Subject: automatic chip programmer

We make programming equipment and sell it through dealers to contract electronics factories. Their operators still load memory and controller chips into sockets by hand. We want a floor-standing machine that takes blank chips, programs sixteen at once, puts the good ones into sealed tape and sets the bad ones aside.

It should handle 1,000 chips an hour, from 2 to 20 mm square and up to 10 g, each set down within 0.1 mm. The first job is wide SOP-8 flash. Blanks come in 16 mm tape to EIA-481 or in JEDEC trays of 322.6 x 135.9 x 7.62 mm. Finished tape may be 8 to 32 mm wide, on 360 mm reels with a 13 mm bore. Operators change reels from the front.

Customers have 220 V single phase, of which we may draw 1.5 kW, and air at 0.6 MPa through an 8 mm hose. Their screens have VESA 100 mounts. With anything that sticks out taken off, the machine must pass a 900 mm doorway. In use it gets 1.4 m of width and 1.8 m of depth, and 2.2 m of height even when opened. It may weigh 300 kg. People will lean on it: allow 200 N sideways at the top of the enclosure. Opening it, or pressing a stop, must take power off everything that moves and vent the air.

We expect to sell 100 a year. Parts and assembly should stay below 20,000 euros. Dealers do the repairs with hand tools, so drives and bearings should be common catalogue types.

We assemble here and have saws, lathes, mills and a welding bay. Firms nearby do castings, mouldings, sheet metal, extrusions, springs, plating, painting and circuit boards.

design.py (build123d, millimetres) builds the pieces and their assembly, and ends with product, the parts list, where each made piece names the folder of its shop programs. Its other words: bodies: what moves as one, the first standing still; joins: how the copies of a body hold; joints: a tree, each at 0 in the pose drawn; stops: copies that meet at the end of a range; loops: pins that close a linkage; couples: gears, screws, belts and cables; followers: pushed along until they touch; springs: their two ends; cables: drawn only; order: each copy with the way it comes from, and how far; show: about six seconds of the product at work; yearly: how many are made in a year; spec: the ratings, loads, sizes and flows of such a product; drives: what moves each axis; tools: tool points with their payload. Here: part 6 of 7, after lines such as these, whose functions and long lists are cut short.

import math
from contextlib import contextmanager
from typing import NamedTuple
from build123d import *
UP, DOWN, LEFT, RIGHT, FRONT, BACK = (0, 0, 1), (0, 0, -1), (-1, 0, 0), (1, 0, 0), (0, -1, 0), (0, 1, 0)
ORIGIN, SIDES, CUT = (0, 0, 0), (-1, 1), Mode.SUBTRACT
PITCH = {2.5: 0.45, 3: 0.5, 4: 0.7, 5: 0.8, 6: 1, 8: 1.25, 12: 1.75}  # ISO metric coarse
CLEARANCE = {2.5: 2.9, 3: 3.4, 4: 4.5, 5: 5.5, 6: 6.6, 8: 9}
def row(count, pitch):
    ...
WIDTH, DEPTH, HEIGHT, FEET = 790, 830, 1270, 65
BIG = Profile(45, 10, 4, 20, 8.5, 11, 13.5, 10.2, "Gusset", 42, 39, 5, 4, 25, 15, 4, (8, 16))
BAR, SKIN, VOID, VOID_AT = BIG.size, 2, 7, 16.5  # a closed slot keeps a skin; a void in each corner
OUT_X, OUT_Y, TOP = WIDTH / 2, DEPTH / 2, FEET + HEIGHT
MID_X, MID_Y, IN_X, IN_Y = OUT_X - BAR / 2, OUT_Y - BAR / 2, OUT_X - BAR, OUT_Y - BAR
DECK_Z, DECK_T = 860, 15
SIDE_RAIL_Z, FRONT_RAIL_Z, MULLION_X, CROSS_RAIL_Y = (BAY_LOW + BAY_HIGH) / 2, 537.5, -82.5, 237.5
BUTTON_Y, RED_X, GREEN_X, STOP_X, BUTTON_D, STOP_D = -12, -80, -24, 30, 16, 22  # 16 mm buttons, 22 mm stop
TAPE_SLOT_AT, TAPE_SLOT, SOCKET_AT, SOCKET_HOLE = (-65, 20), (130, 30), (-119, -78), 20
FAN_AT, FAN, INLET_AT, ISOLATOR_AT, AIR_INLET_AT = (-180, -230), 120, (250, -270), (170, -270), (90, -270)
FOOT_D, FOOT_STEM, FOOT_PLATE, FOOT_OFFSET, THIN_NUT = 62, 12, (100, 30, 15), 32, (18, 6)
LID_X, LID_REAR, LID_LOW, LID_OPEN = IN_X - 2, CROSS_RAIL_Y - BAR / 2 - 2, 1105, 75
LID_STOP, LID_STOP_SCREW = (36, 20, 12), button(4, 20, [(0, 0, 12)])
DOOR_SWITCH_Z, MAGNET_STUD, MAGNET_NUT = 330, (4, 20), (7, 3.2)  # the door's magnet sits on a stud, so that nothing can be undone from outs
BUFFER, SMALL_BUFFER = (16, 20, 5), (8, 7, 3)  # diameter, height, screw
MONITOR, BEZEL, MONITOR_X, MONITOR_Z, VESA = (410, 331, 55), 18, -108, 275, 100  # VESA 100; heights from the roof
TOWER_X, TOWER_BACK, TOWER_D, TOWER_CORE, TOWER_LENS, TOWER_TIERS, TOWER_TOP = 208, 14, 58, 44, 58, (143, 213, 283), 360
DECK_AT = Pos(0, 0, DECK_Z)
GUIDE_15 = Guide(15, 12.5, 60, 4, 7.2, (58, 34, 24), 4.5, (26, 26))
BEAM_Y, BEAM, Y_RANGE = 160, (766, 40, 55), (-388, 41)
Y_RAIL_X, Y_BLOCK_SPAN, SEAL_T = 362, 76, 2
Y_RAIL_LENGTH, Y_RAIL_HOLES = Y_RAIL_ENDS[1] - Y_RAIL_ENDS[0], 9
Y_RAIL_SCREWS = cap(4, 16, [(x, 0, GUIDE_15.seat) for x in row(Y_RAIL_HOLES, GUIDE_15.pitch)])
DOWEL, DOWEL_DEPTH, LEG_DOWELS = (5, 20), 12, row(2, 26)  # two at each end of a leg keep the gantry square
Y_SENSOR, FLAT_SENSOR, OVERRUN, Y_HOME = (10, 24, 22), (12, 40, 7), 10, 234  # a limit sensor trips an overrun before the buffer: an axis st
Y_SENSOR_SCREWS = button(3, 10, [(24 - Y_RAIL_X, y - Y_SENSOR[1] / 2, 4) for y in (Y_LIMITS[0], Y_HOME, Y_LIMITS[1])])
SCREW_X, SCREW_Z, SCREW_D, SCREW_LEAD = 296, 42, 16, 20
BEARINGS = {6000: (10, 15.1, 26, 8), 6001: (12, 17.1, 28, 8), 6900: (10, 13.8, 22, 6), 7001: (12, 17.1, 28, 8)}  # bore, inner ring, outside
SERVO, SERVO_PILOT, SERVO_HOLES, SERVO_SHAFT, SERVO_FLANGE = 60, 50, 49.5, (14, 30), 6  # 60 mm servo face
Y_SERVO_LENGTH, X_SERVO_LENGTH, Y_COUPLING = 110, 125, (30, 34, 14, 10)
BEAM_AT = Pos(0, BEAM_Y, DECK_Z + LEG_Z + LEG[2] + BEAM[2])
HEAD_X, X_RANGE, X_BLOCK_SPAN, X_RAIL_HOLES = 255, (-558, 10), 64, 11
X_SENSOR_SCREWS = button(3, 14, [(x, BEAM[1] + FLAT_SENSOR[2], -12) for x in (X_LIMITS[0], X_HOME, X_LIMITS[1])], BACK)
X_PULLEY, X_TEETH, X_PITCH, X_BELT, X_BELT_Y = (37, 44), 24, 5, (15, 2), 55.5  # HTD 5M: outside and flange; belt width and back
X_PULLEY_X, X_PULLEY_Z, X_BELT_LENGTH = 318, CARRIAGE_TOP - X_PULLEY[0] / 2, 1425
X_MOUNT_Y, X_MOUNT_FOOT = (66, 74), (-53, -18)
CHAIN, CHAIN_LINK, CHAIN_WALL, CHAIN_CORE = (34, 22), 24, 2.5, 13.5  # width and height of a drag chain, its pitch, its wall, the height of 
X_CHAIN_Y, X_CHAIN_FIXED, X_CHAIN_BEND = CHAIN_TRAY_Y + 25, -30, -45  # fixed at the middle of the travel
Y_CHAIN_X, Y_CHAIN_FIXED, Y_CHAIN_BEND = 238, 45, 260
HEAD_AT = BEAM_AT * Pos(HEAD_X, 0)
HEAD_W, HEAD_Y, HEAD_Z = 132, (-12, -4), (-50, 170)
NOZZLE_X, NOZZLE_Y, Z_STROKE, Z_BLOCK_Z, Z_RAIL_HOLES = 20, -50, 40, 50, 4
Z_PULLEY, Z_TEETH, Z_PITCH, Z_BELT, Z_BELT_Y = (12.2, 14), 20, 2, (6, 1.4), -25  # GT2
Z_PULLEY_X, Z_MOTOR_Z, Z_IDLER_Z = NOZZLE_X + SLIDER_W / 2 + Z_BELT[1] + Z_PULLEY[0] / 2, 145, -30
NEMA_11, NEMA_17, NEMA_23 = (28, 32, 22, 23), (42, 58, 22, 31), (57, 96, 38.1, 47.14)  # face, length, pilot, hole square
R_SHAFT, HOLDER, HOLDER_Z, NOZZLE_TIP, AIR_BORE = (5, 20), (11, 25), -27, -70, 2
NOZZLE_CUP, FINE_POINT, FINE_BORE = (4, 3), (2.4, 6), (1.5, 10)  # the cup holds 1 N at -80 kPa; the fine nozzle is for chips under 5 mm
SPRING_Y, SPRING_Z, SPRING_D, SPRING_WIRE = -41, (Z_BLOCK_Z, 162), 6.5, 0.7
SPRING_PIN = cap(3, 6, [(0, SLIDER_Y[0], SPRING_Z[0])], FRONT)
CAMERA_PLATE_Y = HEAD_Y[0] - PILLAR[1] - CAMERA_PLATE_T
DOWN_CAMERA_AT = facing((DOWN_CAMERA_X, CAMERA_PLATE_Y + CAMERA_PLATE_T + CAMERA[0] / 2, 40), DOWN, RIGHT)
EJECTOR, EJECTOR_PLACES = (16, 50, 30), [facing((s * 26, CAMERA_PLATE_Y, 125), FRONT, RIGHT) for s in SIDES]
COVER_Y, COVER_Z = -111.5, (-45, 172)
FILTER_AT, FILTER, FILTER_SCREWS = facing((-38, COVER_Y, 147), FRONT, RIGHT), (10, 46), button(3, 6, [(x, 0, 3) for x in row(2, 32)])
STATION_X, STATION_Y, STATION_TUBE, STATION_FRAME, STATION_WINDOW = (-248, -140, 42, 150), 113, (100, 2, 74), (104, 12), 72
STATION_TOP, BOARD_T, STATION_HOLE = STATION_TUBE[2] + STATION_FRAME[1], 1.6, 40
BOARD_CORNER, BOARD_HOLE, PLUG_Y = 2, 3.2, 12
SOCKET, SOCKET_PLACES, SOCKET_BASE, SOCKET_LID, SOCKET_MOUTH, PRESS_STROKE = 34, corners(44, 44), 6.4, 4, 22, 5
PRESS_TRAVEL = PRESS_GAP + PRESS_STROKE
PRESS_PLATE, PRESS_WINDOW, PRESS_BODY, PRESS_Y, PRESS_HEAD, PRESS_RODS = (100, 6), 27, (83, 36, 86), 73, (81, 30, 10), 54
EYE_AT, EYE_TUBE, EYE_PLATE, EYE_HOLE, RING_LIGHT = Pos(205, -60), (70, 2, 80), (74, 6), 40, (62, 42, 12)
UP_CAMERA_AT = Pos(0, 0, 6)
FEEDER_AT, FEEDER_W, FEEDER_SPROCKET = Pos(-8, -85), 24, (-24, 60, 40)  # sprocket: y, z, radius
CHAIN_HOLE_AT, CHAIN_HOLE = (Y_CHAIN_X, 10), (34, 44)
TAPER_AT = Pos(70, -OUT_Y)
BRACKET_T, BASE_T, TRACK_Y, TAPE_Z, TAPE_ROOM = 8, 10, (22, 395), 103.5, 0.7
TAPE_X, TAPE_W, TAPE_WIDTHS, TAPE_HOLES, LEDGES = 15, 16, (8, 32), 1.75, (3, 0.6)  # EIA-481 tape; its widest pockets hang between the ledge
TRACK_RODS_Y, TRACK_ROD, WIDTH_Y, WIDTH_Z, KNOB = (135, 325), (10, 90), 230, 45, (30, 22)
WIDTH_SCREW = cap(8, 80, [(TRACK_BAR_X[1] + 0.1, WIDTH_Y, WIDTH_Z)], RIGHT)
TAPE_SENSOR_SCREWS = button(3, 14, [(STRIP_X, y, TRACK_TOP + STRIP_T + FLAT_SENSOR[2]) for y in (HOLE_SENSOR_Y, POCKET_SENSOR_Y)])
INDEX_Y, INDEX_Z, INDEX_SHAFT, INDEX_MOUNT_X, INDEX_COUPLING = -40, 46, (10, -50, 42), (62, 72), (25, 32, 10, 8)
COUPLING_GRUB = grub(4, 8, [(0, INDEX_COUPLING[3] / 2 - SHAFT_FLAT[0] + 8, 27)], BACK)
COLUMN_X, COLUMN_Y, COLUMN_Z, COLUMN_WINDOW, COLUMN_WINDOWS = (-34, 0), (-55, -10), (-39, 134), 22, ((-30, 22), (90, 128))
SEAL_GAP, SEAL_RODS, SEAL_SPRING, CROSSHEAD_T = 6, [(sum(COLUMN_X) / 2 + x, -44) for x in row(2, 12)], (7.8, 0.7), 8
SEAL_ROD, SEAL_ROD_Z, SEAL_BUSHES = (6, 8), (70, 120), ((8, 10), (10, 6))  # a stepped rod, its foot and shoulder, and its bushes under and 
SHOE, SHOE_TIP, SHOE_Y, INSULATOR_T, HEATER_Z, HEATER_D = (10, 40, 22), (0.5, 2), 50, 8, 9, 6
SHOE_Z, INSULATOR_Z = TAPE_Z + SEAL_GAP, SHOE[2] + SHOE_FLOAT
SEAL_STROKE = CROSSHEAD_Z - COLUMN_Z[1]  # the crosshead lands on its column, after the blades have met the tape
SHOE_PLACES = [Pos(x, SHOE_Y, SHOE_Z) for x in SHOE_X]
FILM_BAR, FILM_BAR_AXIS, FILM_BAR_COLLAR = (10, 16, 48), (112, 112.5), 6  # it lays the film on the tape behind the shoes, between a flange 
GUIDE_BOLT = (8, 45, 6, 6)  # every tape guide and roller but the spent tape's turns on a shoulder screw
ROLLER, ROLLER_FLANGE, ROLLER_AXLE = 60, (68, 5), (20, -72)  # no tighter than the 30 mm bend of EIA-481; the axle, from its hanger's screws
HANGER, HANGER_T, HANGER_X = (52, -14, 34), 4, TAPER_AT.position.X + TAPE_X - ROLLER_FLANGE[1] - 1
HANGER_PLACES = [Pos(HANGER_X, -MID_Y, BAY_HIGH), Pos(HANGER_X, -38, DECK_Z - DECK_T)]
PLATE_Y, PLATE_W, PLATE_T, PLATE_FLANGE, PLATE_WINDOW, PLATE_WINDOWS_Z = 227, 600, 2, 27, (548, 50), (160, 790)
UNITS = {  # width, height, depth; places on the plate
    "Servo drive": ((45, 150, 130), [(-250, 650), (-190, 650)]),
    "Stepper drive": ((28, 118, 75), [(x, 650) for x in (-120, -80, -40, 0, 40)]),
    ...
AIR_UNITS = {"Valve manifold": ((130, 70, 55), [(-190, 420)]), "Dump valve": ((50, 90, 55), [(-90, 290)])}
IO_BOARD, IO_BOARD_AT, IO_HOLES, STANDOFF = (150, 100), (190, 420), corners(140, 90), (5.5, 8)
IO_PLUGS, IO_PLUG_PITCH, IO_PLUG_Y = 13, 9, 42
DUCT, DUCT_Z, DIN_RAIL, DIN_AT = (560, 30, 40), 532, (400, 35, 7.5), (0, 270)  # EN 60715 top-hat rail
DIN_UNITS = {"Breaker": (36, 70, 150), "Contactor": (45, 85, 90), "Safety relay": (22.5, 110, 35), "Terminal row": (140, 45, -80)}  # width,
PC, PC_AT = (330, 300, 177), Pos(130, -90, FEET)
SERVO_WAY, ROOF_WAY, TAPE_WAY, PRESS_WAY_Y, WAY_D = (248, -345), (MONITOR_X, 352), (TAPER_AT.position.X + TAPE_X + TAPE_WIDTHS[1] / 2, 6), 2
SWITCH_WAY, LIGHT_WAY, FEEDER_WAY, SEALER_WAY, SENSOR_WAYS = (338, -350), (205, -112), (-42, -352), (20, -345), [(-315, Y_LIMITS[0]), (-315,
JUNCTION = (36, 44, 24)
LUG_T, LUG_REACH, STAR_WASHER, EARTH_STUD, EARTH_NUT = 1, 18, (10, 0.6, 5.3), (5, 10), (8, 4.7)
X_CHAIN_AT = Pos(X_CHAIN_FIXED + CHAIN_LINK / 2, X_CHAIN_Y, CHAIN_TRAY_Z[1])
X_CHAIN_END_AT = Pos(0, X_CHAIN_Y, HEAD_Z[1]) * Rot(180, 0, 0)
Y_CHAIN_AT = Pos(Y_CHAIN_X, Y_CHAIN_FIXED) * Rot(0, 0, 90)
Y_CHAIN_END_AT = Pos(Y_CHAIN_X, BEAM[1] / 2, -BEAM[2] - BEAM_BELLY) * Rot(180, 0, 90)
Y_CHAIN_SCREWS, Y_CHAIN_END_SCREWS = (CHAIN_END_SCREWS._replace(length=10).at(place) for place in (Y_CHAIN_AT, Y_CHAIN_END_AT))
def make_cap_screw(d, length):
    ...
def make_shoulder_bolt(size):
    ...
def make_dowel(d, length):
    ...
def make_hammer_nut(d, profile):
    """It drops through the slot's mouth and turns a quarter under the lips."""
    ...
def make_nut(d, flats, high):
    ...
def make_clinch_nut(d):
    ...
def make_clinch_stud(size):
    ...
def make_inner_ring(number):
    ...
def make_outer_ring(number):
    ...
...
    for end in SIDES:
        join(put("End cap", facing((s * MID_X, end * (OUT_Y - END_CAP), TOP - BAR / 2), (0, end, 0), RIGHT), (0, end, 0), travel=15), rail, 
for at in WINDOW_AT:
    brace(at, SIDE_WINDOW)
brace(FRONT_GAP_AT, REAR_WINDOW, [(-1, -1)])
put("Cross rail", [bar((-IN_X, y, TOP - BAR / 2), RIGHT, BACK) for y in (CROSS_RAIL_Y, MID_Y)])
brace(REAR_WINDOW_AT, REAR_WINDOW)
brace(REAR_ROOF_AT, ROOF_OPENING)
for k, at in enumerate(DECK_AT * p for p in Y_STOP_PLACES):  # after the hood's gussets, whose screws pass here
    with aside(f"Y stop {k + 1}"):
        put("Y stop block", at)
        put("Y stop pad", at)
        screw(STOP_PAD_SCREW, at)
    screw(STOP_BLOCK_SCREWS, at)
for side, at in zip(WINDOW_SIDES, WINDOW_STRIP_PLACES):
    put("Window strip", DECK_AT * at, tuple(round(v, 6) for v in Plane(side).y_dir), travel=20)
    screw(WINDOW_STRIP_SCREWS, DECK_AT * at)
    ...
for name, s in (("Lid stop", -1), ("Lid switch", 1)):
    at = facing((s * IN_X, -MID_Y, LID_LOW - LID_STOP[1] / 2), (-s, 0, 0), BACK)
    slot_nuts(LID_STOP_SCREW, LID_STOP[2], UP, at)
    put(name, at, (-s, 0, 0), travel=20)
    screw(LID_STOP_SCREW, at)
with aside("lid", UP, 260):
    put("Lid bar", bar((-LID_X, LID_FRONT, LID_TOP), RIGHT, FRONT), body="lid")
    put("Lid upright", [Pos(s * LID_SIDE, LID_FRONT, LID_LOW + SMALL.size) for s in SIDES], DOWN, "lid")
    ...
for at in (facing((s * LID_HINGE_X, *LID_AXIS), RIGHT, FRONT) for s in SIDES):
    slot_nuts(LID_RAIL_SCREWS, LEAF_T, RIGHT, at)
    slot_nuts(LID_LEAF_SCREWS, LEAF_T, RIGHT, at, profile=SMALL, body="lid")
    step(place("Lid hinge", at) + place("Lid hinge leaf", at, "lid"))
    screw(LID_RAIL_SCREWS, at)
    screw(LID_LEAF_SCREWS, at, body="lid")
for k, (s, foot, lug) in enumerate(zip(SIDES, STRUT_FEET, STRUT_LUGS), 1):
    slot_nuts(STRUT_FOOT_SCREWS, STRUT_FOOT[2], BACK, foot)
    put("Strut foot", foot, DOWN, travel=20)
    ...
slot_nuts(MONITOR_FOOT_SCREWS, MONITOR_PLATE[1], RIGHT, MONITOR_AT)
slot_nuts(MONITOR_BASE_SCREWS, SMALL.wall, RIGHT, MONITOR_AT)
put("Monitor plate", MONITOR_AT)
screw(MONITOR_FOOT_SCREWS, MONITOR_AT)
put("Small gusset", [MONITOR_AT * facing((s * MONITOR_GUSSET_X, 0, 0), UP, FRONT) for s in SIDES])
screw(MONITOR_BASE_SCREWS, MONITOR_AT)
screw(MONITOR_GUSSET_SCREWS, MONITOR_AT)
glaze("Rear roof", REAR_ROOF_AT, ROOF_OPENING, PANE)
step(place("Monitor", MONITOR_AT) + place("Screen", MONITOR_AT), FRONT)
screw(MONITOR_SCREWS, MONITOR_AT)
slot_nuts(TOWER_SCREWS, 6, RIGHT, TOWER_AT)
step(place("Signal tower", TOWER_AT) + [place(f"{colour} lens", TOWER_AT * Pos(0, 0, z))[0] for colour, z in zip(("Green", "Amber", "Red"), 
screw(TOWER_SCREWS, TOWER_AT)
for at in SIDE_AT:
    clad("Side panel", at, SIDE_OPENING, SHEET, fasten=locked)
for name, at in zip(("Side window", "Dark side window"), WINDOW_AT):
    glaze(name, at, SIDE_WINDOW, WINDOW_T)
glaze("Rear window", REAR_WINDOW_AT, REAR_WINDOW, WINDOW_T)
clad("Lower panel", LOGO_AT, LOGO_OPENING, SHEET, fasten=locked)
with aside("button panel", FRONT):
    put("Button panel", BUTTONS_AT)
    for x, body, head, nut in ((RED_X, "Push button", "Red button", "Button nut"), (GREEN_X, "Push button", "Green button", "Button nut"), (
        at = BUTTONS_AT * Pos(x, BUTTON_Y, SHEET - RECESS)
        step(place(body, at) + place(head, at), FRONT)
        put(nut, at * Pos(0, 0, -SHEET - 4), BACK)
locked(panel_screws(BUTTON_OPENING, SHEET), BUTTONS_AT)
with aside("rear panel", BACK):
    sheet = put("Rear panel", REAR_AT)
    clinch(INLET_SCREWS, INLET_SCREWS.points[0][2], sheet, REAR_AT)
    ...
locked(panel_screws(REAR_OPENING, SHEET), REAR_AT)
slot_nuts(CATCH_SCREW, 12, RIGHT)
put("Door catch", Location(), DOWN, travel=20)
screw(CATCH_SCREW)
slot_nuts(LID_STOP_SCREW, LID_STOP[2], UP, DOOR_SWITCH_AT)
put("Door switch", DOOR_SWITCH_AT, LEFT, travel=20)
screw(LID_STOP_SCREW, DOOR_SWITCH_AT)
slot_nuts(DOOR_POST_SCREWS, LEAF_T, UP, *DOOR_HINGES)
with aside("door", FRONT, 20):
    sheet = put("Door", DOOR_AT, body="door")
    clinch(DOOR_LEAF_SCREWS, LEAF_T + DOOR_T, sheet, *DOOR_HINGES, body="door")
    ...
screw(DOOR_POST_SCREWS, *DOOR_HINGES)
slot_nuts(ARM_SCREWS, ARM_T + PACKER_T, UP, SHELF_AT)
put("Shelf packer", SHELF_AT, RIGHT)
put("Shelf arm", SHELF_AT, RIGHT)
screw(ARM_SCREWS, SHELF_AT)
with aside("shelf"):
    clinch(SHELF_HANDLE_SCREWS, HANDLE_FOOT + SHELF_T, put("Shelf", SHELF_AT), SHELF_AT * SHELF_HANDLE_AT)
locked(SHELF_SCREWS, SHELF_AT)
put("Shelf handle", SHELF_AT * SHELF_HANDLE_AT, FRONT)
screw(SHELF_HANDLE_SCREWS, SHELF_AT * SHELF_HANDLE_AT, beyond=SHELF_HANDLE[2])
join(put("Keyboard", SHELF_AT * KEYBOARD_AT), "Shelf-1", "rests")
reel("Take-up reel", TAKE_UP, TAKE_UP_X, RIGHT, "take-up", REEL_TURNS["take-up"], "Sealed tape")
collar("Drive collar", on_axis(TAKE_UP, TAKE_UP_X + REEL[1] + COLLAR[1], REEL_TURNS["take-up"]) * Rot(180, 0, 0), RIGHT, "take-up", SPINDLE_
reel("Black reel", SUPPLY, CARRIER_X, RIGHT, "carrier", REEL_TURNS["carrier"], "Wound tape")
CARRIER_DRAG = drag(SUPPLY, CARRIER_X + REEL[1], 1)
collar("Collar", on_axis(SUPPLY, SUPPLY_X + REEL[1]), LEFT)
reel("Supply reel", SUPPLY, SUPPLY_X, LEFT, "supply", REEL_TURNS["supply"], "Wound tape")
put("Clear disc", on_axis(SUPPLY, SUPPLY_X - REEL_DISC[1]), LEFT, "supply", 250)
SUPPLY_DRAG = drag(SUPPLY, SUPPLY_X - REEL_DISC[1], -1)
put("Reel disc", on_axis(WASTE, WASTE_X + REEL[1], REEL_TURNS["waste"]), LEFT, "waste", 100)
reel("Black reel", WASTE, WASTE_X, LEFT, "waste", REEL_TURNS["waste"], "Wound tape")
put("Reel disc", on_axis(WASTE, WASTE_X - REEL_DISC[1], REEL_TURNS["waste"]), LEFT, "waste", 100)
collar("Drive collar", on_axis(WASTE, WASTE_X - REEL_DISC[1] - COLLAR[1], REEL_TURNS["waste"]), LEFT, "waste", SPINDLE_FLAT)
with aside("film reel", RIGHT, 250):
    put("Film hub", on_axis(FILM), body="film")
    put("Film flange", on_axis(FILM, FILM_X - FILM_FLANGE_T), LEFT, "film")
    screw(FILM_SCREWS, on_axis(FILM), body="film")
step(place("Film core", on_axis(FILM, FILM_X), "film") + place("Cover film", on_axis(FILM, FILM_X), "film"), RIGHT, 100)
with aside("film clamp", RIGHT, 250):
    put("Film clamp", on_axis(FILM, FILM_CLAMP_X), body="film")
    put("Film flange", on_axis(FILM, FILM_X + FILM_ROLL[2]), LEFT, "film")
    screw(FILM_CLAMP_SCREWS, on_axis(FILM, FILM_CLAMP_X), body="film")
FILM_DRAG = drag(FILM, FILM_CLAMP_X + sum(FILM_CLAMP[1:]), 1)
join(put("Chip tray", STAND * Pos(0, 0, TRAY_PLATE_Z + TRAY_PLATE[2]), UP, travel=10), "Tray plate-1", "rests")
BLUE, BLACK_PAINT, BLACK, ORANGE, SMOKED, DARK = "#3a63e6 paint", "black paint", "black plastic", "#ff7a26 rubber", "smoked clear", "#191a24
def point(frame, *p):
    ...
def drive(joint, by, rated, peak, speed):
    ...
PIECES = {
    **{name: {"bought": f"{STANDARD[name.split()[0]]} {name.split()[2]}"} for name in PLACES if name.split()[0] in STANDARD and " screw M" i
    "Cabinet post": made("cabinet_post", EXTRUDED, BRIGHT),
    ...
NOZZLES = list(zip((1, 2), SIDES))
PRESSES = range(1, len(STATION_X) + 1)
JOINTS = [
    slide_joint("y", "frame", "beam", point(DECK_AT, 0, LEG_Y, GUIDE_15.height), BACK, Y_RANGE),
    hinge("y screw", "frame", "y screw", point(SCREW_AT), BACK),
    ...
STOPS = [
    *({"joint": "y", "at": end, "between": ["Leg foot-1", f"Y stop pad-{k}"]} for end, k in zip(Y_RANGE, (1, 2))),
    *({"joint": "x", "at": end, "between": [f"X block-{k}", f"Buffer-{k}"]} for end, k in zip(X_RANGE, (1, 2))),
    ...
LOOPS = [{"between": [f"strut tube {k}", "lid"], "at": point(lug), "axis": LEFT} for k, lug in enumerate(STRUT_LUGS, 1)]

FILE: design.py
COUPLES = [
    {"follows": "y screw", "drive": "y", "ratio": -360 / SCREW_LEAD, "between": ["Ball screw-1", "Ball nut-1"], "unit": True},
    {"follows": "x pulley", "drive": "x", "ratio": 360 / (X_TEETH * X_PITCH), "between": ["X pulley-1", "X belt clamp-1"], "belt": "X belt-1"},
    {"follows": "x idler", "drive": "x pulley", "between": ["X idler-1", "X pulley-1"], "belt": "X belt-1"},
    *(couple for k, s in NOZZLES for couple in (
        {"follows": f"z pulley {k}", "drive": f"z{k}", "ratio": s * 360 / (Z_TEETH * Z_PITCH), "between": [f"Z pulley-{k}", f"Z belt clamp-{k}"], "belt": f"Z belt-{k}"},
        {"follows": f"z idler {k}", "drive": f"z pulley {k}", "between": [f"Z idler-{k}", f"Z pulley-{k}"], "belt": f"Z belt-{k}"})),
    {"follows": "take-up", "drive": "index", "between": ["Reel pulley-1", "Index pulley-1"], "belt": "Open belt-1"},  # once their tapes are taut, the take-up shaft slips in its clutch at 0.25 N m and the slack crossed belt at 0.12
    {"follows": "waste", "drive": "take-up", "between": ["Waste pulley-1", "Reel pulley-1"], "belt": "Crossed belt-1", "crossed": True},
    {"follows": "tape width", "drive": "width knob", "ratio": -PITCH[WIDTH_SCREW.d] / 360, "between": ["Moving rail-1", "Width screw-1"]},
]
FOLLOWERS = [{"joint": f"socket {k + 1}", "between": [f"Socket lid-{k + 1}", PRESS_PLATES[k // len(SOCKET_PLACES)]], "toward": 1} for k in range(len(PLACES["Socket"]))]
FOLLOWERS += [{"joint": f"shoe {k}", "between": [f"Hot shoe-{k}", rail], "toward": -1} for k, rail in enumerate(("Fixed rail-1", "Seal anvil-1"), 1)]  # with the tape and its film between them
DRIVES = [
    drive("y", ["Y servo-1", "Y servo shaft-1"], 360, 1080, 1000),  # 1.27 N m on a 20 mm lead, at 90 per cent
    drive("x", ["X servo-1", "X servo shaft-1"], 150, 450, 1200),  # 0.64 N m, 5:1, 120 mm a turn, at 90 per cent
    *(d for k, s in NOZZLES for d in (drive(f"z{k}", [f"Z motor-{k}", f"Z motor shaft-{k}"], 40, 56, 300), drive(f"r{k}", [f"R motor-{k}", f"R motor shaft-{k}"], 0.04, 0.06, 720))),
    *(drive(f"press {k}", [f"Press cylinder-{k}", f"Press ram-{k}"], 140, 140, 50) for k in PRESSES),  # 0.6 MPa on the rod side
    drive("feeder", ["Feeder-1", "Feeder sprocket-1"], 0.5, 0.8, 90),
    drive("index", ["Index motor-1", "Index motor shaft-1"], 1.5, 2, 90),  # clutch and belt take 0.5 N m, tape and film up to 0.6
    drive("sealer", ["Seal cylinder-1", "Seal ram-1"], 75, 90, 50),  # 0.5 and 0.6 MPa on the rod side
]
SPRINGS = [
    *({"copy": Z_SPRINGS[k - 1], "from": [f"slide {k}", point(HEAD_AT, s * NOZZLE_X, SPRING_Y, SPRING_Z[0] + SPRING_PIN.d / 2)],
       "to": ["head", point(HEAD_AT, s * NOZZLE_X, SPRING_Y, SPRING_Z[1] - SPRING_PIN.d / 2)]} for k, s in NOZZLES),
    *({"copy": copy, "from": ["frame", point(TAPER, x, y, COLUMN_WINDOWS[1][0])], "to": ["sealer", point(TAPER, x, y, SEAL_ROD_Z[1])]} for copy, (x, y) in zip(SEAL_SPRINGS, SEAL_RODS)),
    *({"copy": SHOE_SPRINGS[k - 1], "from": ["sealer", point(TAPER * at, 0, 0, INSULATOR_Z + INSULATOR_T)], "to": [f"shoe {k}", point(TAPER * at, 0, 0, SHOE[2])]} for k, at in enumerate(SHOE_PLACES, 1)),
]


# ================================================================ cables, air tubes and tapes
CABLES = []
MAINS, EARTH, GREY_LEAD, SERVO_LEAD, ENCODER_LEAD, DC_LEAD, AIR, TAPE = "black rubber", "#9fc22a plastic", "#55585e plastic", "#26262a plastic", "#33363a plastic", "red plastic", "#22304a plastic", "#131316 plastic"
LANE, UNDER_DECK, WINDOW_Z, ROW_Z, BEHIND_Y = 5.5, 806, PLATE_WINDOWS_Z[1], DIN_AT[1], 345


def on(body, frame, *points):
    return [(body, (frame * Pos(p)).position) for p in points]


def lead(d, finish, *corners, bend=3.4):
    """A cable from corner to corner, bent round each to so many diameters. A corner lies on the frame unless it names its body."""
    corners = [c if isinstance(c[0], str) else ("frame", Vector(c)) for c in corners]
    ways = [(b[1] - a[1]).normalized() for a, b in zip(corners, corners[1:])]
    through = []
    for (body, at, *own), before, after in zip(corners, [ways[0], *ways], [*ways, ways[-1]]):
        before, after = (Vector(own[0]),) * 2 if own else (before, after)
        tangent = bend * d * math.tan(math.radians(before.get_angle(after)) / 2)
        for p, way in ((at - before * tangent, before), (at + after * tangent, after)):
            if not through or (p - Vector(through[-1][1])).length > 1.5:
                through.append([body, [round(v, 1) for v in p], [round(v, 3) for v in way]])
    CABLES.append({"d": d, "finish": finish, "through": through})


def chain_loop(fixed, moving, start, end, out, reach):
    """From a chain's fixed end round its bend to its moving end."""
    out = Vector(out)
    low, high = (p + out * (reach - p.dot(out)) for p in (start, end))
    apex = (low + high) / 2 + out * (high.Z - low.Z) / 2
    return [(fixed, start, out), (fixed, low, out), (fixed, apex, UP), (fixed, high, -out), (moving, end, -out)]


def y_chain(x=0, z=0):
    """x and z: a lead's lane in the chain."""
    ends = ((DECK_AT * Y_CHAIN_AT, 1), (BEAM_AT * Y_CHAIN_END_AT, -1))
    return chain_loop("frame", "beam", *(at.position + Vector(x * LANE, CHAIN_LINK / 2, s * (CHAIN_CORE + z * LANE)) for at, s in ends), BACK, Y_CHAIN_BEND)


def x_chain(y=0, z=0):
    ends = ((BEAM_AT * X_CHAIN_AT, 1), (HEAD_AT * X_CHAIN_END_AT, -1))
    return chain_loop("beam", "head", *(at.position + Vector(-CHAIN_LINK / 2, y * LANE, s * (CHAIN_CORE + z * LANE)) for at, s in ends), LEFT, -X_CHAIN_BEND)


def to_beam(x, z, below, rear):
    """Up through the deck, round the Y chain, and back under the beam as far as rear."""
    chain, y = y_chain(x, z), CHAIN_HOLE_AT[1] - z * LANE
    start, end = chain[0][1], chain[-1][1]
    turn = [(end.X, BEAM_Y - 16 - x * LANE), (end.X - 68 - 2 * x * LANE, BEAM_Y - 16 - x * LANE), (end.X - 68 - 2 * x * LANE, rear)]
    return [(start.X, y, below), (start.X, y, start.Z), *chain, *(("beam", Vector(*p, end.Z)) for p in turn)]


def to_head(x, z, below, out):
    """Through both chains, and out of the second as far as out."""
    chain = x_chain(x, z)
    start, end = chain[0][1], chain[-1][1]
    first = to_beam(x, z, below, start.Y)
    return [*first, ("beam", Vector(first[-1][1].X, start.Y, start.Z)), *chain, ("head", Vector(HEAD_X + out, end.Y, end.Z))]


def over_head(corners, x, y, top, end):
    """On over the head plate, and down into the head."""
    last = corners[-1][1]
    return [*corners, ("head", Vector(last.X, last.Y, BEAM_AT.position.Z + top)), *on("head", HEAD_AT, (last.X - HEAD_X, 0, top), (x, y, top), (x, y, end))]


def dressed(start, end, y=BEHIND_Y):
    """From the face of one unit out to a plane behind them all, up or down, across, and into the face of another."""
    across = [(start[0], y, end[2])] if min(abs(start[k] - end[k]) for k in (0, 2)) > 45 else []
    return [start, (start[0], y, start[2]), *across, (end[0], y, end[2]), end]


def from_plate(end, y, z=WINDOW_Z):
    """From the face of a unit up behind the plate and forward through its upper window."""
    return [end, (end[0], y, end[2]), (end[0], y, z), (end[0], PLATE_Y - 50, z)]


def face(name, k=0, z=0, x=0):
    """A terminal on the face of a unit on the plate."""
    (width, high, deep), places = UNITS[name]
    return (x + width / 2 - 8 - places[k][0], PLATE_Y + deep, places[k][1] + z)


def terminal(k, z=0):
    return (15 + 10 * k, PLATE_Y + DIN_UNITS["Terminal row"][1], ROW_Z + z)


def io(k, side=1):
    """A plug along the upper or lower edge of the I/O board."""
    return (row(IO_PLUGS, IO_PLUG_PITCH)[k] - IO_BOARD_AT[0], PLATE_Y + STANDOFF[1] + BOARD_T, IO_BOARD_AT[1] + side * IO_PLUG_Y)


def relay(z, x=0):
    return (x - DIN_UNITS["Safety relay"][2], PLATE_Y + DIN_UNITS["Safety relay"][1], ROW_Z + z)


# ---- mains
ROW_LOW, ROW_HIGH, PC_REAR, PC_TOP = ROW_Z - 41, ROW_Z + 41, PC_AT.position.Y + PC[1] / 2, FEET + PC[2]
lead(7, MAINS, (-250, 391.5, 185), (-250, 340, 185), (-170, 340, 185), (-170, 368.5, 185))
lead(7, MAINS, (-162.5, 378, 185), (-137, 378, 185), (-137, 262, 185), (-137, 262, ROW_LOW))
lead(7, MAINS, (-150, 248, ROW_HIGH), (-150, 248, 340), (-255, 248, 340), (-255, 248, 305))
lead(7, MAINS, (-255, 244, 235), (-255, 244, 200), (20, 244, 200), (20, 244, ROW_LOW))
lead(7, MAINS, (50, 238, ROW_HIGH), (50, 238, 338), (-90, 238, 338), (-90, 238, ROW_HIGH))
for x in (20, 120):
    lead(7, MAINS, (x, 248, ROW_HIGH), (x, 248, 362.5))
lead(7, MAINS, *dressed((-90, 312, 280), face("Servo drive", 1, -55), 392))
lead(7, MAINS, *dressed(face("Servo drive", 1, -35), face("Servo drive", 0, -35), 385))
lead(7, MAINS, (100, 244, ROW_LOW), (100, 244, 160), (100, PC_REAR, 160))
lead(3, EARTH, (-234, 300, 844), (-222, 300, 838), (-200, 300, 815), (-200, 402, 760), (-200, 402, 250), (15, 402, 250), terminal(0, -20))
lead(3, EARTH, tuple(PLATE_LUG.position), (60, 236, ROW_LOW))
lead(3, EARTH, tuple(REAR_LUG.position), (35, 398, 250), terminal(2, -20))
lead(3, EARTH, ("door", DOOR_LUG.position), ("door", DOOR_LUG.position + Vector(0, 15, -35)), (MULLION_X, -330, 145), (MULLION_X, 250, 145), (40, 250, 145), (40, 250, ROW_LOW))

# ---- 24 V and signals inside the cabinet
lead(6, DC_LEAD, (140, 244, 362.5), (140, 244, ROW_HIGH))
for k in range(5):
    lead(5, DC_LEAD, *dressed(terminal(8 - k, 14), face("Stepper drive", k, -40), BEHIND_Y - 6 + 6 * k))
lead(4, DC_LEAD, *dressed(terminal(3, 14), face("Motion controller", 0, -40), 372))
lead(4, DC_LEAD, *dressed(terminal(2, 14), face("Temperature controller", 0, -30), 339))
lead(5, DC_LEAD, *dressed(terminal(1, 14), io(12, -1), 378))
lead(5, GREY_LEAD, *dressed(relay(-6, 6), io(9, -1), 364))
lead(4, GREY_LEAD, relay(-20, -6), (relay(0, -6)[0], 358, ROW_Z - 20), (relay(0, -6)[0], 358, 172), (-90, 320, 172), (-90, 205, 172), (-90, 205, 245))
lead(4, DC_LEAD, *dressed(terminal(1, -14), relay(-14), 356))
lead(4, GREY_LEAD, *dressed(relay(0, -6), (-90, 312, ROW_Z - 10), 356))
lead(6, DC_LEAD, *dressed(terminal(4, -4), (-76, 312, ROW_Z), 340))
lead(4, MAINS, *dressed(terminal(12, -14), (180, 389, 225), 350))
for k, (x, bottom) in enumerate(((240, 575), (180, 575), *((120 - 40 * n, 591) for n in range(5)))):
    y, z, start = 238 + 4 * (k % 4), DUCT_Z - 5 + 6 * (k // 4), -260 + 20 * k
    lead(4, GREY_LEAD, (start, y, 590), (start, y, z), (x, y, z), (x, y, bottom))

lead(5, GREY_LEAD, *dressed(face("Motion controller", 0, -20), io(12), 290))
lead(4, GREY_LEAD, *dressed(face("Motion controller"), face("Temperature controller"), 384))
lead(5, GREY_LEAD, *from_plate(face("Motion controller", 0, 40), 285, WINDOW_Z - 18), (-20, 20, WINDOW_Z - 18), (-20, 20, PC_TOP))
lead(5, GREY_LEAD, *from_plate(io(11), 275, WINDOW_Z - 12), (-145, 177, 600), (-145, 212, 540), (-145, 212, 455))

# ---- front panel, lid and door switches, monitor, tower
for k, (x, y, end, behind) in enumerate(((RED_X, -373.5, io(0, -1), 290), (GREEN_X, -373.5, relay(8), 362), (STOP_X, -356.5, relay(16), 368))):
    at = BUTTONS_AT.position + Vector(x, 0, BUTTON_Y)
    lead(4, GREY_LEAD, (at.X, y, at.Z), (at.X, -320, at.Z), (-310 - 7 * k, -200, at.Z), (-310 - 7 * k, behind, at.Z), (-310 - 7 * k, behind, end[2]), (end[0], behind, end[2]), end)
lead(4, MAINS, *from_plate(relay(16, 6), 362, WINDOW_Z + 18), (145, 70, WINDOW_Z + 18), (*SWITCH_WAY, WINDOW_Z + 18), (*SWITCH_WAY, 990), (344, -385, 1040), (344, -385, LID_LOW - LID_STOP[1]))
lead(4, MAINS, (344, LID_STOP[0] / 2 - MID_Y, DOOR_SWITCH_Z), (344, 385, DOOR_SWITCH_Z), (relay(-20, 6)[0], 385, DOOR_SWITCH_Z), (relay(-20, 6)[0], 385, ROW_Z - 20), relay(-20, 6))
for s, d, start in ((-1, 6, [terminal(0, 4), (15, 366, ROW_Z + 4), (15, 366, 745), (MONITOR_X - 6, ROOF_WAY[1], 745)]),
                    (1, 6, [(-30, 40, PC_TOP), (-30, 40, WINDOW_Z), (MONITOR_X + 6, 150, WINDOW_Z), (MONITOR_X + 6, ROOF_WAY[1], WINDOW_Z)])):
    x, z = MONITOR_X + 6 * s, TOP + MONITOR_Z - 75 - 8 * s
    lead(d, MAINS, *start, (x, ROOF_WAY[1], 1278), (x, 273, 1278), (x, 273, z - 60), (x, 290, z), (MONITOR_X + 95, 290, z), (MONITOR_X + 95, CROSS_RAIL_Y + BAR / 2, z))
lead(5, MAINS, io(10), (io(10)[0], 359, io(10)[2]), (MONITOR_X, 359, 760), (MONITOR_X, 359, 1284), (TOWER_X, 359, 1284), (TOWER_X, 270, 1284), (TOWER_X, 270, TOP))

# ---- Y axis, stations, upward camera, feeder
lead(7, SERVO_LEAD, (240, 300, 725), (240, 300, WINDOW_Z - 10), (240, 100, WINDOW_Z - 10), (SERVO_WAY[0], -351, WINDOW_Z - 10), (SERVO_WAY[0], -351, 937), (288, -360, 937))
lead(5, ENCODER_LEAD, (240, 330, 725), (240, 330, WINDOW_Z), (240, 100, WINDOW_Z), (SERVO_WAY[0], -339, WINDOW_Z), (SERVO_WAY[0], -339, 900), (SERVO_WAY[0], -362, 948), (268, -388, 948), (288, -388, 937))
for k, (x, y, z) in enumerate(Y_SENSOR_SCREWS.points):
    way = SENSOR_WAYS[k > 0]
    hole = (way[0], way[1] + (0, -4, 4)[k])
    low, behind = WINDOW_Z + 5 * k, 308 - 8 * k
    rise = from_plate(face("Motion controller", 0, 10 + 8 * k, -4), behind, low)[:3 if k else 4]
    lead(3, MAINS, *rise, (*hole, low), (*hole, DECK_Z + 16), (x + Y_SENSOR[0] / 2, y + 12, DECK_Z + 16))
for k, x in enumerate(STATION_X):
    board, port, valve = DECK_Z + STATION_TUBE[2] - BOARD_T, STATION_Y + PRESS_Y + PRESS_BODY[1] / 2 + 8, AIR_UNITS["Valve manifold"][1][0][0] - 50 + 20 * k
    lead(4, MAINS, (150 + 15 * k, PC_REAR, 220), (150 + 15 * k, STATION_Y - PLUG_Y, 220), (150 + 15 * k, STATION_Y - PLUG_Y, 640 + 15 * k), (x, STATION_Y - PLUG_Y, 700 + 15 * k), (x, STATION_Y - PLUG_Y, board))
    lead(4, DC_LEAD, *from_plate(face("Supply 12 V", 0, 10 * k), 362 - 6 * k, WINDOW_Z + 18 - 6 * k), (x, STATION_Y + PLUG_Y, WINDOW_Z + 18 - 6 * k), (x, STATION_Y + PLUG_Y, board))
    for s, z in zip(SIDES, (12, 60)):
        y, low = PRESS_WAY_Y + 4 * s, WINDOW_Z + 6 - 5 * s
        lead(4, AIR, (valve, 170, 420 + 12 * s), (valve, 150 + 3 * s, 420 + 12 * s), (valve, 150 + 3 * s, low), (x - 2, 190, low), (x - 2, y, low), (x - 2, y, DECK_Z + z + 3), (x, port, DECK_Z + z))
    lead(3, MAINS, io(3 + k), (io(3 + k)[0], 312, io(3 + k)[2]), (io(3 + k)[0], 312, 826 + 3.5 * k), (x + 5, PRESS_WAY_Y + 30, 826 + 3.5 * k), (x + 5, PRESS_WAY_Y, 832), (x + 5, PRESS_WAY_Y, DECK_Z + 36), (x + 20, port - 8, DECK_Z + 36))
EYE_X, EYE_Y = EYE_AT.position.X, EYE_AT.position.Y
lead(4, MAINS, (EYE_X, EYE_Y, PC_TOP), tuple((EYE * UP_CAMERA_AT).position))
lead(3, MAINS, *from_plate(io(7), 273, WINDOW_Z + 10), (155, 45, WINDOW_Z + 10), (*LIGHT_WAY, WINDOW_Z + 10), (*LIGHT_WAY, 952), (EYE_X, EYE_Y - RING_LIGHT[0] / 2, 952))
lead(4, MAINS, *from_plate(io(8), 273, WINDOW_Z - 4), (*FEEDER_WAY, WINDOW_Z - 4), (*FEEDER_WAY, DECK_Z + 22), (FEEDER_AT.position.X - FEEDER_W / 2, FEEDER_WAY[1], DECK_Z + 22))

# ---- taper
PLUG = TAPE_AT.position + Vector(SOCKET_AT[0], 0, SOCKET_AT[1])
for s, end, behind in ((-1, face("Temperature controller", 0, 30), 333), (0, face("Stepper drive", 4, 40), 322), (1, io(9), 280)):
    lead(4, GREY_LEAD, *from_plate(end, behind, WINDOW_Z - 16 + 5 * s), (PLUG.X - 5 * s, -150, WINDOW_Z - 16 + 5 * s), (PLUG.X - 5 * s, -300, PLUG.Z), (PLUG.X - 5 * s, PLUG.Y + 12.5, PLUG.Z))
lead(5, MAINS, (PLUG.X, PLUG.Y - 37.5, PLUG.Z), (PLUG.X, -465, PLUG.Z), (254, -465, PLUG.Z), (254, -450, 880), (254, -400, 880), (226, -400, 880), bend=3)
lead(5, MAINS, (222, -408, 886), (222, -408, 906), (222, -426.5, 906), bend=3)
for k, at in enumerate(TAPER * p * Pos(0, SHOE[1] / 2, HEATER_Z) for p in SHOE_PLACES):
    end = at.position
    lead(3, MAINS, (186, -400 - 5 * k, 886), (186, -400 - 5 * k, 935 - 5 * k), (137, -400 - 5 * k, 935 - 5 * k), (137, -318 - 6 * k, 975), (end.X, -318 - 6 * k, end.Z), (f"shoe {k + 1}", end))
for k, (x, y, z) in enumerate(TAPE_SENSOR_SCREWS.at(TAPER).points):
    lead(3, MAINS, (194 + 5 * k, -393, 886), (194 + 5 * k, -393, 938 + 5 * k), (144 + 5 * k, -393, 938 + 5 * k), (144 + 5 * k, y, z - 3.5), (x + FLAT_SENSOR[1] - 6, y, z - 3.5))
VALVES = AIR_UNITS["Valve manifold"][1][0][0] + 30
lead(4, MAINS, (VALVES, 170, 408), (VALVES, 130, 408), (VALVES, 130, 760), (*SEALER_WAY, 760), (*SEALER_WAY, 930), (16, -404, 974), (33, -404, 974))

lead(20, BLACK, *y_chain())
lead(20, BLACK, *x_chain())
for s, d, finish, plug in ((-1, 6, SERVO_LEAD, 85), (1, 5, ENCODER_LEAD, 113)):
    y, top = BEAM_Y + X_MOUNT_Y[1] + plug, BEAM_AT.position.Z + X_PULLEY_Z + SERVO / 2 + 5
    run = to_beam(0, s, UNDER_DECK + 3 * s, y)
    lead(d, finish, (190, 315 + 15 * s, 725), (190, 315 + 15 * s, UNDER_DECK + 3 * s), (190, 150, UNDER_DECK + 3 * s), *run, ("beam", Vector(run[-1][1].X, y, top)), ("beam", Vector(X_PULLEY_X - 8, y, top)))
for k, (lane, (x, y, z)) in enumerate(zip(((0, 0), (1, 1), (1, 0)), X_SENSOR_SCREWS.points)):
    run = to_beam(*lane, WINDOW_Z - 20 + 4 * k, BEAM_Y + 54 + 4 * k)
    lead(3, MAINS, *from_plate(face("Motion controller", 0, 10 + 8 * k, 4), 308 - 8 * k, WINDOW_Z - 20 + 4 * k), *run, *on("beam", BEAM_AT, (run[-1][1].X, 54 + 4 * k, -44), (x, 54 + 4 * k, -44), (x, BEAM[1] + 3.5, -30), (x, BEAM[1] + 3.5, -18)))
run = to_head(-1, 0, WINDOW_Z + 5, 48)
lead(6, GREY_LEAD, *from_plate(io(7, -1), 380, WINDOW_Z + 5), *run, *on("head", HEAD_AT, (48, X_CHAIN_Y - LANE, 95), (48, 6, 95), (JUNCTION[1] / 2, 6, 95)))
for side, level, k, z in ((-2, -1, 0, 15), (-2, 0, 1, 15), (-2, 1, 2, 15), (2, -1, 3, 15), (2, 0, 0, 40), (2, 1, 1, 40)):  # four motors, then two encoders
    out, low, below = 36 - LANE * level, 82 - 1.5 * side, WINDOW_Z + 5.5 * level + 2.5 * side
    run = to_head(side, level, below, out)
    lead(4.5, SERVO_LEAD if z < 40 else ENCODER_LEAD, *from_plate(face("Stepper drive", k, z), 338 - z / 2, below), *run,
         *on("head", HEAD_AT, (out, X_CHAIN_Y + side * LANE, low), (-8 * level, 45, low), (-8 * level, HEAD_Y[1] + JUNCTION[2], low)))
lead(4, MAINS, (225, 6, PC_TOP), *over_head(to_head(1, -1, 700, 30), *tuple(DOWN_CAMERA_AT.position)[:2], 200, DOWN_CAMERA_AT.position.Z))
TUBE_ARCH, R_LEAD_Y, R_LEAD_Z = 186 + Z_STROKE / 2, -105, 5  # a nozzle's tube arches high enough for its slide's stroke; its motor's lead comes in level with the middle of that stroke
for k, s in NOZZLES:
    ejector, strainer, slide = (s * 26, CAMERA_PLATE_Y - EJECTOR[2] / 2), (FILTER_AT.position.X + 6 * s, COVER_Y - 7), f"slide {k}"
    lead(4, AIR, (VALVES + 20, 170, 420 + 12 * s), (VALVES + 20, 140 + 3 * s, 420 + 12 * s), (VALVES + 20, 140 + 3 * s, 735 + 5 * s), *over_head(to_head(-1, s, 735 + 5 * s, 42 + 4 * s), *ejector, 194 + 11 * k, 158))
    lead(4, AIR, *on("head", HEAD_AT, (*ejector, 92), (*ejector, 78), (*strainer, 78), (*strainer, 124)))
    lead(4, AIR, *on("head", HEAD_AT, (*strainer, 170), (*strainer, TUBE_ARCH), (s * NOZZLE_X, -60, TUBE_ARCH), (s * NOZZLE_X, -60, 130)), (*on(slide, HEAD_AT, (s * NOZZLE_X, NOZZLE_Y, 31))[0], DOWN))
    lead(4, MAINS, *on("head", HEAD_AT, (s * 19.8, 9, 110), (s * 19.8, 9, 190), (s * Z_PULLEY_X, 44, 190), (s * Z_PULLEY_X, 44, 172)))
    lead(3.5, MAINS, *on("head", HEAD_AT, (s * 19.8, 4.5, 110), (s * 19.8, 4.5, 188), (s * 12, -88, 188), (s * 12, -88, 60), (s * 12, R_LEAD_Y, 20), (s * 12, R_LEAD_Y, R_LEAD_Z - Z_STROKE / 2)),
         (*on("head", HEAD_AT, (s * 12, R_LEAD_Y + 12, R_LEAD_Z - Z_STROKE / 2))[0], BACK), (*on(slide, HEAD_AT, (s * 12, NOZZLE_Y - NEMA_11[0] / 2, R_LEAD_Z))[0], BACK))
    lead(3, MAINS, *on("head", HEAD_AT, (s * 19.8, 12, 102), (s * 19.8, 26, 102), (s * 19.8, 26, 194), (s * 30, -80, 194), (s * 30, -80, 150)))
    lead(3, MAINS, *on("head", HEAD_AT, (s * 19.8, 0.5, 110), (s * 19.8, 0.5, 182), (s * 25, -20, 182), (s * 25, -15.5, 122)))

# ---- air
lead(8, AIR, (-25, 441, 340), (-90, 441, 340), (-90, 460, 260), (-90, 460, 185), (-AIR_INLET_AT[0], 427.5, 185))
lead(8, AIR, (-AIR_INLET_AT[0], 393.5, 185), (-90, 360, 185), (-35, 300, 160), (-35, 195, 160), (-35, 195, 305), (-65, 195, 305))
lead(8, AIR, (-115, 200, 305), (-190, 200, 305), (-190, 214, 385))

TRACK_X = TAPER_AT.position.X + TAPE_X + TAPE_W / 2
lead(6, TAPE, (32, -585, 700), (32, -500, 772), (30, -462, 840), (-8, -432, 884), (-8, -420, 888))
lead(7, TAPE, (-30, -482, 455), (-26, -584, 428), (-18, -712, 452), (-9, -840, 516), (5, -951, 596), (5, -1040, 720), bend=36)
lead(2, TAPE, (-8, -420, 861), (-8, -446, 858), (-14, -460, 452), (-30, -482, 452), bend=5)
UNDER_ROLLERS = [("frame", (at * Pos(0, *ROLLER_AXLE)).position + Vector(x - HANGER_X, 0, 0) + Vector(0, 0, -ROLLER / 2 - 1.5).rotate(Axis.X, turn), Vector(BACK).rotate(Axis.X, turn))
                 for at, x, turn in ((HANGER_PLACES[0], 103, -3), (HANGER_PLACES[0], 103, 7), *((HANGER_PLACES[1], TRACK_X, turn) for turn in (7, 54, 101)))]
lead(2, TAPE, (107, -615, 715), *UNDER_ROLLERS, (TRACK_X, -27, DECK_Z + TAPE_Z - 1), (TRACK_X, -462, DECK_Z + TAPE_Z - 1), (TRACK_X, -568, 931), (TRACK_X, -762.5, 1067), bend=12)
ROUND_BAR = [("frame", on_axis(FILM_BAR_AXIS, TRACK_X - TAPER_AT.position.X).position + Vector(0, 0, FILM_BAR[0] / 2 + 1).rotate(Axis.X, turn), Vector(BACK).rotate(Axis.X, turn)) for turn in (-44, -113, -182)]
lead(1, "#e8e0c0 plastic", (TRACK_X, -502, 1142), (TRACK_X, -415, 1089), *ROUND_BAR, (TRACK_X, -346, 964.6), (TRACK_X, -385, 964.2), bend=8)
lead(2, "#8a5236 plastic", (-23, -150, 950), (-24, -400, 891))
lead(2, "#8a5236 plastic", (-24, -383, 911), (2.5, -425, 985))
lead(2, TAPE, (6, -442, 992), (-22, -430, 878))


def over(nozzle, x, y):
    """The gantry's place when that nozzle stands over a point of the deck."""
    return {"x": x - HEAD_X - SIDES[nozzle - 1] * NOZZLE_X, "y": y - BEAM_Y - NOZZLE_Y}


def down(nozzle, height):
    """Its slide's place when the tip is so high over the deck."""
    return {f"z{nozzle}": DECK_Z + height - HEAD_AT.position.Z - NOZZLE_TIP}


FEEDER_CHIP, SOCKET_CHIP, TAPED_CHIP = 99, 101, 103  # the top of a chip, over the deck
SHOW = [
    {"move": {**over(1, FEEDER_AT.position.X, FEEDER_AT.position.Y), "feeder": 60, "supply": -25}, "seconds": 0.8},
    {"move": down(1, FEEDER_CHIP), "seconds": 0.2},
    {"move": {"z1": 0}, "seconds": 0.2},
    {"move": {**over(1, EYE_AT.position.X, EYE_AT.position.Y), "r1": 180}, "seconds": 0.6},
    {"move": {**over(2, STATION_X[0] + 22, STATION_Y - 22), "press 1": -PRESS_TRAVEL}, "seconds": 0.9},
    {"move": down(2, SOCKET_CHIP), "seconds": 0.2},
    {"move": {"z2": 0}, "seconds": 0.2},
    {"move": over(1, STATION_X[0] + 22, STATION_Y - 22), "seconds": 0.2},
    {"move": down(1, SOCKET_CHIP), "seconds": 0.2},
    {"move": {"z1": 0, "press 1": 0}, "seconds": 0.2},
    {"move": {**over(2, TAPER_AT.position.X + TAPE_X + TAPE_W / 2, -150), "r1": 0, "r2": -180}, "seconds": 0.8},
    {"move": {**down(2, TAPED_CHIP), "sealer": -SEAL_STROKE}, "seconds": 0.2},
    {"move": {"z2": 0, "sealer": 0}, "seconds": 0.2},
    {"move": {"x": 0, "y": 0, "r2": 0, "index": 120, "film": 90, "carrier": 60}, "seconds": 1.1},
]

product = {
    "name": "SuperBot-6 automated chip programmer",
    "yearly": 100,
    "pieces": PIECES,

    "bodies": BODIES,
    "joins": JOINS,
    "joints": JOINTS,
    "stops": STOPS,
    "loops": LOOPS,
    "couples": COUPLES,
    "followers": FOLLOWERS,
    "drives": DRIVES,
    "tools": [{"on": f"Nozzle-{k}", "at": point(HEAD_AT, s * NOZZLE_X, NOZZLE_Y, NOZZLE_TIP), "payload_kg": 0.01} for k, s in NOZZLES],
    "springs": SPRINGS,
    # Supply rails
    #   220 V AC, 7 A: inlet > isolator > 10 A breaker > filter > terminal row (3 x 1.5 mm2), and on to the PC, the monitor and both DC supplies.
    #   220 V AC, switched, 5 A: terminal row > contactor > both servo drives (3 x 1.5 mm2).
    #   24 V, 14.6 A, from the 350 W supply: controller, I/O board, safety relay and fan; through the contactor's other two poles the stepper drives and heaters.
    #   24 V, switched, 0.8 A: I/O board > a contact of the safety relay > I/O board, for the five valves and the feeder.
    #   12 V, 6 A, from the 75 W supply: four programmer boards, 1.2 A each. 5 V USB from the PC: both cameras.
    #   Each 24 V branch leaves by a fused terminal. Air, 0.6 MPa: filter regulator > inlet > dump valve > valve manifold (8 mm tube); the sealer's valve cuts it to 0.5, and the take-off feeds both ejectors.
    #   Earth: inlet > terminal row > a lug each on the deck, the electrical plate, the rear panel and the door; the deck's serrated slot nuts bond the frame.
    # Drives and inputs
    #   Y servo, 8 A peak, and its encoder: servo drive 1, a 4 x 1 mm2 lead and a screened lead up through the deck. No brakes: X and Y are level, and springs lift Z.
    #   X servo, 5 A peak, and its encoder: servo drive 2, the same two leads through the Y chain.
    #   Z motors, 1.7 A, and R motors, 0.7 A: stepper drives 1 to 4, a 4 x 0.34 mm2 lead each; Z encoders: a screened 6-core lead each; all through both chains to the head junction box.
    #   Z home sensors, four ejector coils and two vacuum switches: I/O board, a 10-core lead to the same box. X and Y home and limit sensors: motion controller, a 3-core lead each.
    #   Index motor, 4 A, and its encoder: stepper drive 5. Heaters, 1.25 A, and thermocouples: temperature controller, on the motion controller's RS-485. Hole and pocket sensors: I/O board. All by the taper's socket and junction box.
    #   Feeder, ring light, tower, valve manifold, the presses' reed switches and the red button: I/O board, which the motion controller reads; the controller is on the PC's Ethernet.
    #   Mushroom stop, lid switch and door switch in series, two channels each, the green reset button and the dump valve's monitor: safety relay. It drops the contactor, the switched 24 V and the dump valve,
    #   so that motors, heaters and feeder lose their power, and springs lift the vented presses and the sealer. Its signal contact tells the I/O board.
    "cables": CABLES,
    "order": STEPS[0],
    "show": SHOW,
    "spec": {
        "grams": 262000, "volts": 220, "watts": 1500, "hot": {"Heater-1": 180, "Heater-2": 180}, "mates": [["Monitor plate-1", "VESA 100"]],
        "flows": [{"of": "air", "bar": 1, "in": point(HEAD_AT, s * NOZZLE_X, NOZZLE_Y, 26), "out": point(HEAD_AT, s * NOZZLE_X, NOZZLE_Y, NOZZLE_TIP + NOZZLE_CUP[1] + 2), "bore": AIR_BORE} for k, s in NOZZLES],
    },
}


def copies(name, piece):
    return [at * piece for at in PLACES[name]]


if __name__ == "__main__":
    assembly = Compound(children=[
        *copies("Cabinet post", make_cabinet_post()),  # Cabinet post
        *copies("Depth rail", make_depth_rail()),  # Depth rail
        *copies("Slot 10 nut M8", make_hammer_nut(8, BIG)),  # Slot 10 nut M8
        *copies("Gusset", make_gusset(BIG)),  # Gusset
        *copies("Width rail", make_width_rail()),  # Width rail
        *copies("Mullion", make_mullion()),  # Mullion
        *copies("Short rail", make_short_rail()),  # Short rail
        *copies("Door rail", make_door_rail()),  # Door rail
        *copies("Floor pan", make_floor_pan()),  # Floor pan
        *copies("Clinch nut M5", make_clinch_nut(5)),  # Clinch nut M5
        *copies("Foot plate", make_foot_plate()),  # Foot plate
        *copies("Foot", make_foot()),  # Foot
        *copies("Foot pad", make_foot_pad()),  # Foot pad
        *copies("Foot nut", make_nut(FOOT_STEM, *THIN_NUT)),  # Foot nut
        *copies("Electrical plate", make_electrical_plate()),  # Electrical plate
        *copies("Clinch nut M4", make_clinch_nut(4)),  # Clinch nut M4
        *copies("Clinch nut M3", make_clinch_nut(3)),  # Clinch nut M3
        *copies("Earth stud", make_clinch_stud(EARTH_STUD)),  # Earth stud
        *copies("Toothed washer", make_washer(STAR_WASHER)),  # Toothed washer
        *copies("Earth lug", make_earth_lug()),  # Earth lug
        *copies("Earth nut", make_nut(EARTH_STUD[0], *EARTH_NUT)),  # Earth nut
        *copies("Servo drive", make_cased_unit(UNITS["Servo drive"][0])),  # Servo drive
        *copies("Stepper drive", make_cased_unit(UNITS["Stepper drive"][0])),  # Stepper drive
        *copies("Motion controller", make_cased_unit(UNITS["Motion controller"][0])),  # Motion controller
        *copies("Supply 24 V", make_cased_unit(UNITS["Supply 24 V"][0])),  # Supply 24 V
        *copies("Supply 12 V", make_cased_unit(UNITS["Supply 12 V"][0])),  # Supply 12 V
        *copies("Temperature controller", make_cased_unit(UNITS["Temperature controller"][0])),  # Temperature controller
        *copies("Mains filter", make_cased_unit(UNITS["Mains filter"][0])),  # Mains filter
        *copies("Valve manifold", make_valve_manifold()),  # Valve manifold
        *copies("Filter regulator", make_filter_regulator()),  # Filter regulator
        *copies("Dump valve", make_dump_valve()),  # Dump valve
        *copies("Standoff", make_standoff()),  # Standoff
        *copies("IO board", make_io_board()),  # IO board
        *copies("Wire duct", make_duct()),  # Wire duct
        *copies("DIN rail", make_din_rail()),  # DIN rail
        *copies("Breaker", make_din_unit("Breaker")),  # Breaker
        *copies("Contactor", make_din_unit("Contactor")),  # Contactor
        *copies("Safety relay", make_din_unit("Safety relay")),  # Safety relay
        *copies("Terminal row", make_din_unit("Terminal row")),  # Terminal row
        *copies("Industrial PC", make_pc()),  # Industrial PC
        *copies("Deck", make_deck()),  # Deck
        *copies("Large cable bush", make_cable_bush(WAY_D[0])),  # Large cable bush
        *copies("Cable bush", make_cable_bush(WAY_D[1])),  # Cable bush
        *copies("Roller hanger", make_roller_hanger()),  # Roller hanger
        *copies("Tape roller", make_tape_roller()),  # Tape roller
        *copies("Guide bolt", make_shoulder_bolt(GUIDE_BOLT)),  # Guide bolt
        *copies("Tape chute", make_tape_chute()),  # Tape chute
        *copies("Y rail", make_rail(GUIDE_15, Y_RAIL_LENGTH, Y_RAIL_SCREWS)),  # Y rail
        *copies("Y block", make_block(GUIDE_15, SEAL_T)),  # Y block
        *copies("Y block seal", make_block_seal()),  # Y block seal
        *copies("Y stop block", make_y_stop_block()),  # Y stop block
        *copies("Y stop pad", make_y_stop_pad()),  # Y stop pad
        *copies("Buffer", make_bush(BUFFER, CLEARANCE[BUFFER[2]])),  # Buffer
        *copies("Y sensor", make_post_sensor()),  # Y sensor
        *copies("Leg", make_leg()),  # Leg
        *copies("Leg dowel", make_dowel(*DOWEL)),  # Leg dowel
        *copies("Leg foot", make_leg_foot()),  # Leg foot
        *copies("Nut bracket", make_nut_bracket()),  # Nut bracket
        *copies("Y motor bracket", make_y_motor_bracket()),  # Y motor bracket
        *copies("Bearing 7001 outer ring", make_outer_ring(7001)),  # Bearing 7001 outer ring
        *copies("Bearing 7001 inner ring", make_inner_ring(7001)),  # Bearing 7001 inner ring
        *copies("Bearing cap", make_bearing_cap()),  # Bearing cap
        *copies("Ball screw", make_ball_screw()),  # Ball screw
        *copies("Ball nut", make_ball_nut()),  # Ball nut
        *copies("Thrust sleeve", make_thrust_sleeve()),  # Thrust sleeve
        *copies("Lock nut", make_nut(BEARINGS[7001][0], *THIN_NUT)),  # Lock nut
        *copies("Y coupling", make_coupling(Y_COUPLING)),  # Y coupling
        *copies("Y servo", make_servo(Y_SERVO_LENGTH)),  # Y servo
        *copies("Y servo shaft", make_motor_shaft(*SERVO_SHAFT)),  # Y servo shaft
        *copies("Tail block", make_tail_block()),  # Tail block
        *copies("Bearing 6000 outer ring", make_outer_ring(6000)),  # Bearing 6000 outer ring
        *copies("Bearing 6000 inner ring", make_inner_ring(6000)),  # Bearing 6000 inner ring
        *copies("Y guard", make_y_guard()),  # Y guard
        *copies("Station tube", make_station_tube()),  # Station tube
        *copies("Station frame", make_station_frame()),  # Station frame
        *copies("Programmer board", make_programmer_board()),  # Programmer board
        *copies("Link socket", make_link_socket()),  # Link socket
        *copies("Adapter board", make_adapter_board()),  # Adapter board
        *copies("Link plug", make_link_plug()),  # Link plug
        *copies("Socket", make_socket_base()),  # Socket
        *copies("Socket lid", make_socket_lid()),  # Socket lid
        *copies("Press cylinder", make_press_cylinder()),  # Press cylinder
        *copies("Press ram", make_press_ram()),  # Press ram
        *copies("Black press plate", make_press_plate()),  # Black press plate
        *copies("Press plate", make_press_plate()),  # Press plate
        *copies("Tray base", make_tray_base()),  # Tray base
        *copies("Tray post", make_tray_post()),  # Tray post
        *copies("Tray plate", make_tray_plate()),  # Tray plate
        *copies("Tray pin", make_tray_pin()),  # Tray pin
        *copies("Bin post", make_bin_post()),  # Bin post
        *copies("Reject bin", make_reject_bin()),  # Reject bin
        *copies("Up camera", make_camera(False)),  # Up camera
        *copies("Camera spacer", make_camera_spacer()),  # Camera spacer
        *copies("Camera tube", make_camera_tube()),  # Camera tube
        *copies("Light plate", make_light_plate()),  # Light plate
        *copies("Ring light", make_ring_light()),  # Ring light
        *copies("Fine nozzle", make_fine_nozzle()),  # Fine nozzle
        *copies("Tape panel", make_tape_panel()),  # Tape panel
        *copies("Taper socket", make_taper_socket()),  # Taper socket
        *copies("Dust cap", make_dust_cap()),  # Dust cap
        *copies("Fixed rail", make_fixed_rail()),  # Fixed rail
        *copies("Track rod", make_dowel(*TRACK_ROD)),  # Track rod
        *copies("Moving rail", make_moving_rail()),  # Moving rail
        *copies("Edge strip", make_edge_strip()),  # Edge strip
        *copies("Seal anvil", make_seal_anvil()),  # Seal anvil
        *copies("Track cover", make_track_cover()),  # Track cover
        *copies("Hole sensor", make_flat_sensor()),  # Hole sensor
        *copies("Track bar", make_track_bar()),  # Track bar
        *copies("Taper base", make_taper_base()),  # Taper base
        *copies("Index motor mount", make_index_mount()),  # Index motor mount
        *copies("Pocket sensor", make_flat_sensor()),  # Pocket sensor
        *copies("Width screw", make_cap_screw(WIDTH_SCREW.d, WIDTH_SCREW.length)),  # Width screw
        *copies("Width knob", make_width_knob()),  # Width knob
        *copies("Reel bracket", make_reel_bracket()),  # Reel bracket
        *copies("Spindle boss", make_spindle_boss()),  # Spindle boss
        *copies("Supply spindle", make_supply_spindle()),  # Supply spindle
        *copies("Sealer column", make_sealer_column()),  # Sealer column
        *copies("Lower seal bush", make_seal_bush(0)),  # Lower seal bush
        *copies("Upper seal bush", make_seal_bush(1)),  # Upper seal bush
        *copies("Bearing 6900 outer ring", make_outer_ring(6900)),  # Bearing 6900 outer ring
        *copies("Bearing 6900 inner ring", make_inner_ring(6900)),  # Bearing 6900 inner ring
        *copies("Sprocket hub", make_sprocket_hub()),  # Sprocket hub
        *copies("Sprocket", make_sprocket()),  # Sprocket
        *copies("Index shaft", make_index_shaft()),  # Index shaft
        *copies("Sprocket keeper", make_sprocket_keeper()),  # Sprocket keeper
        *copies("Index pulley", make_index_pulley()),  # Index pulley
        *copies("Index coupling", make_coupling(INDEX_COUPLING, COUPLING_GRUB)),  # Index coupling
        *copies("Index motor", make_index_motor()),  # Index motor
        *copies("Index motor shaft", make_index_motor_shaft()),  # Index motor shaft
        *copies("Junction box", make_cased_unit(JUNCTION)),  # Junction box
        *copies("Drive cover", make_drive_cover()),  # Drive cover
        *copies("Seal cylinder", make_seal_cylinder()),  # Seal cylinder
        *copies("Seal ram", make_seal_ram()),  # Seal ram
        *copies("Seal spring", make_seal_spring()),  # Seal spring
        *copies("Crosshead", make_crosshead()),  # Crosshead
        *copies("Seal rod", make_seal_rod()),  # Seal rod
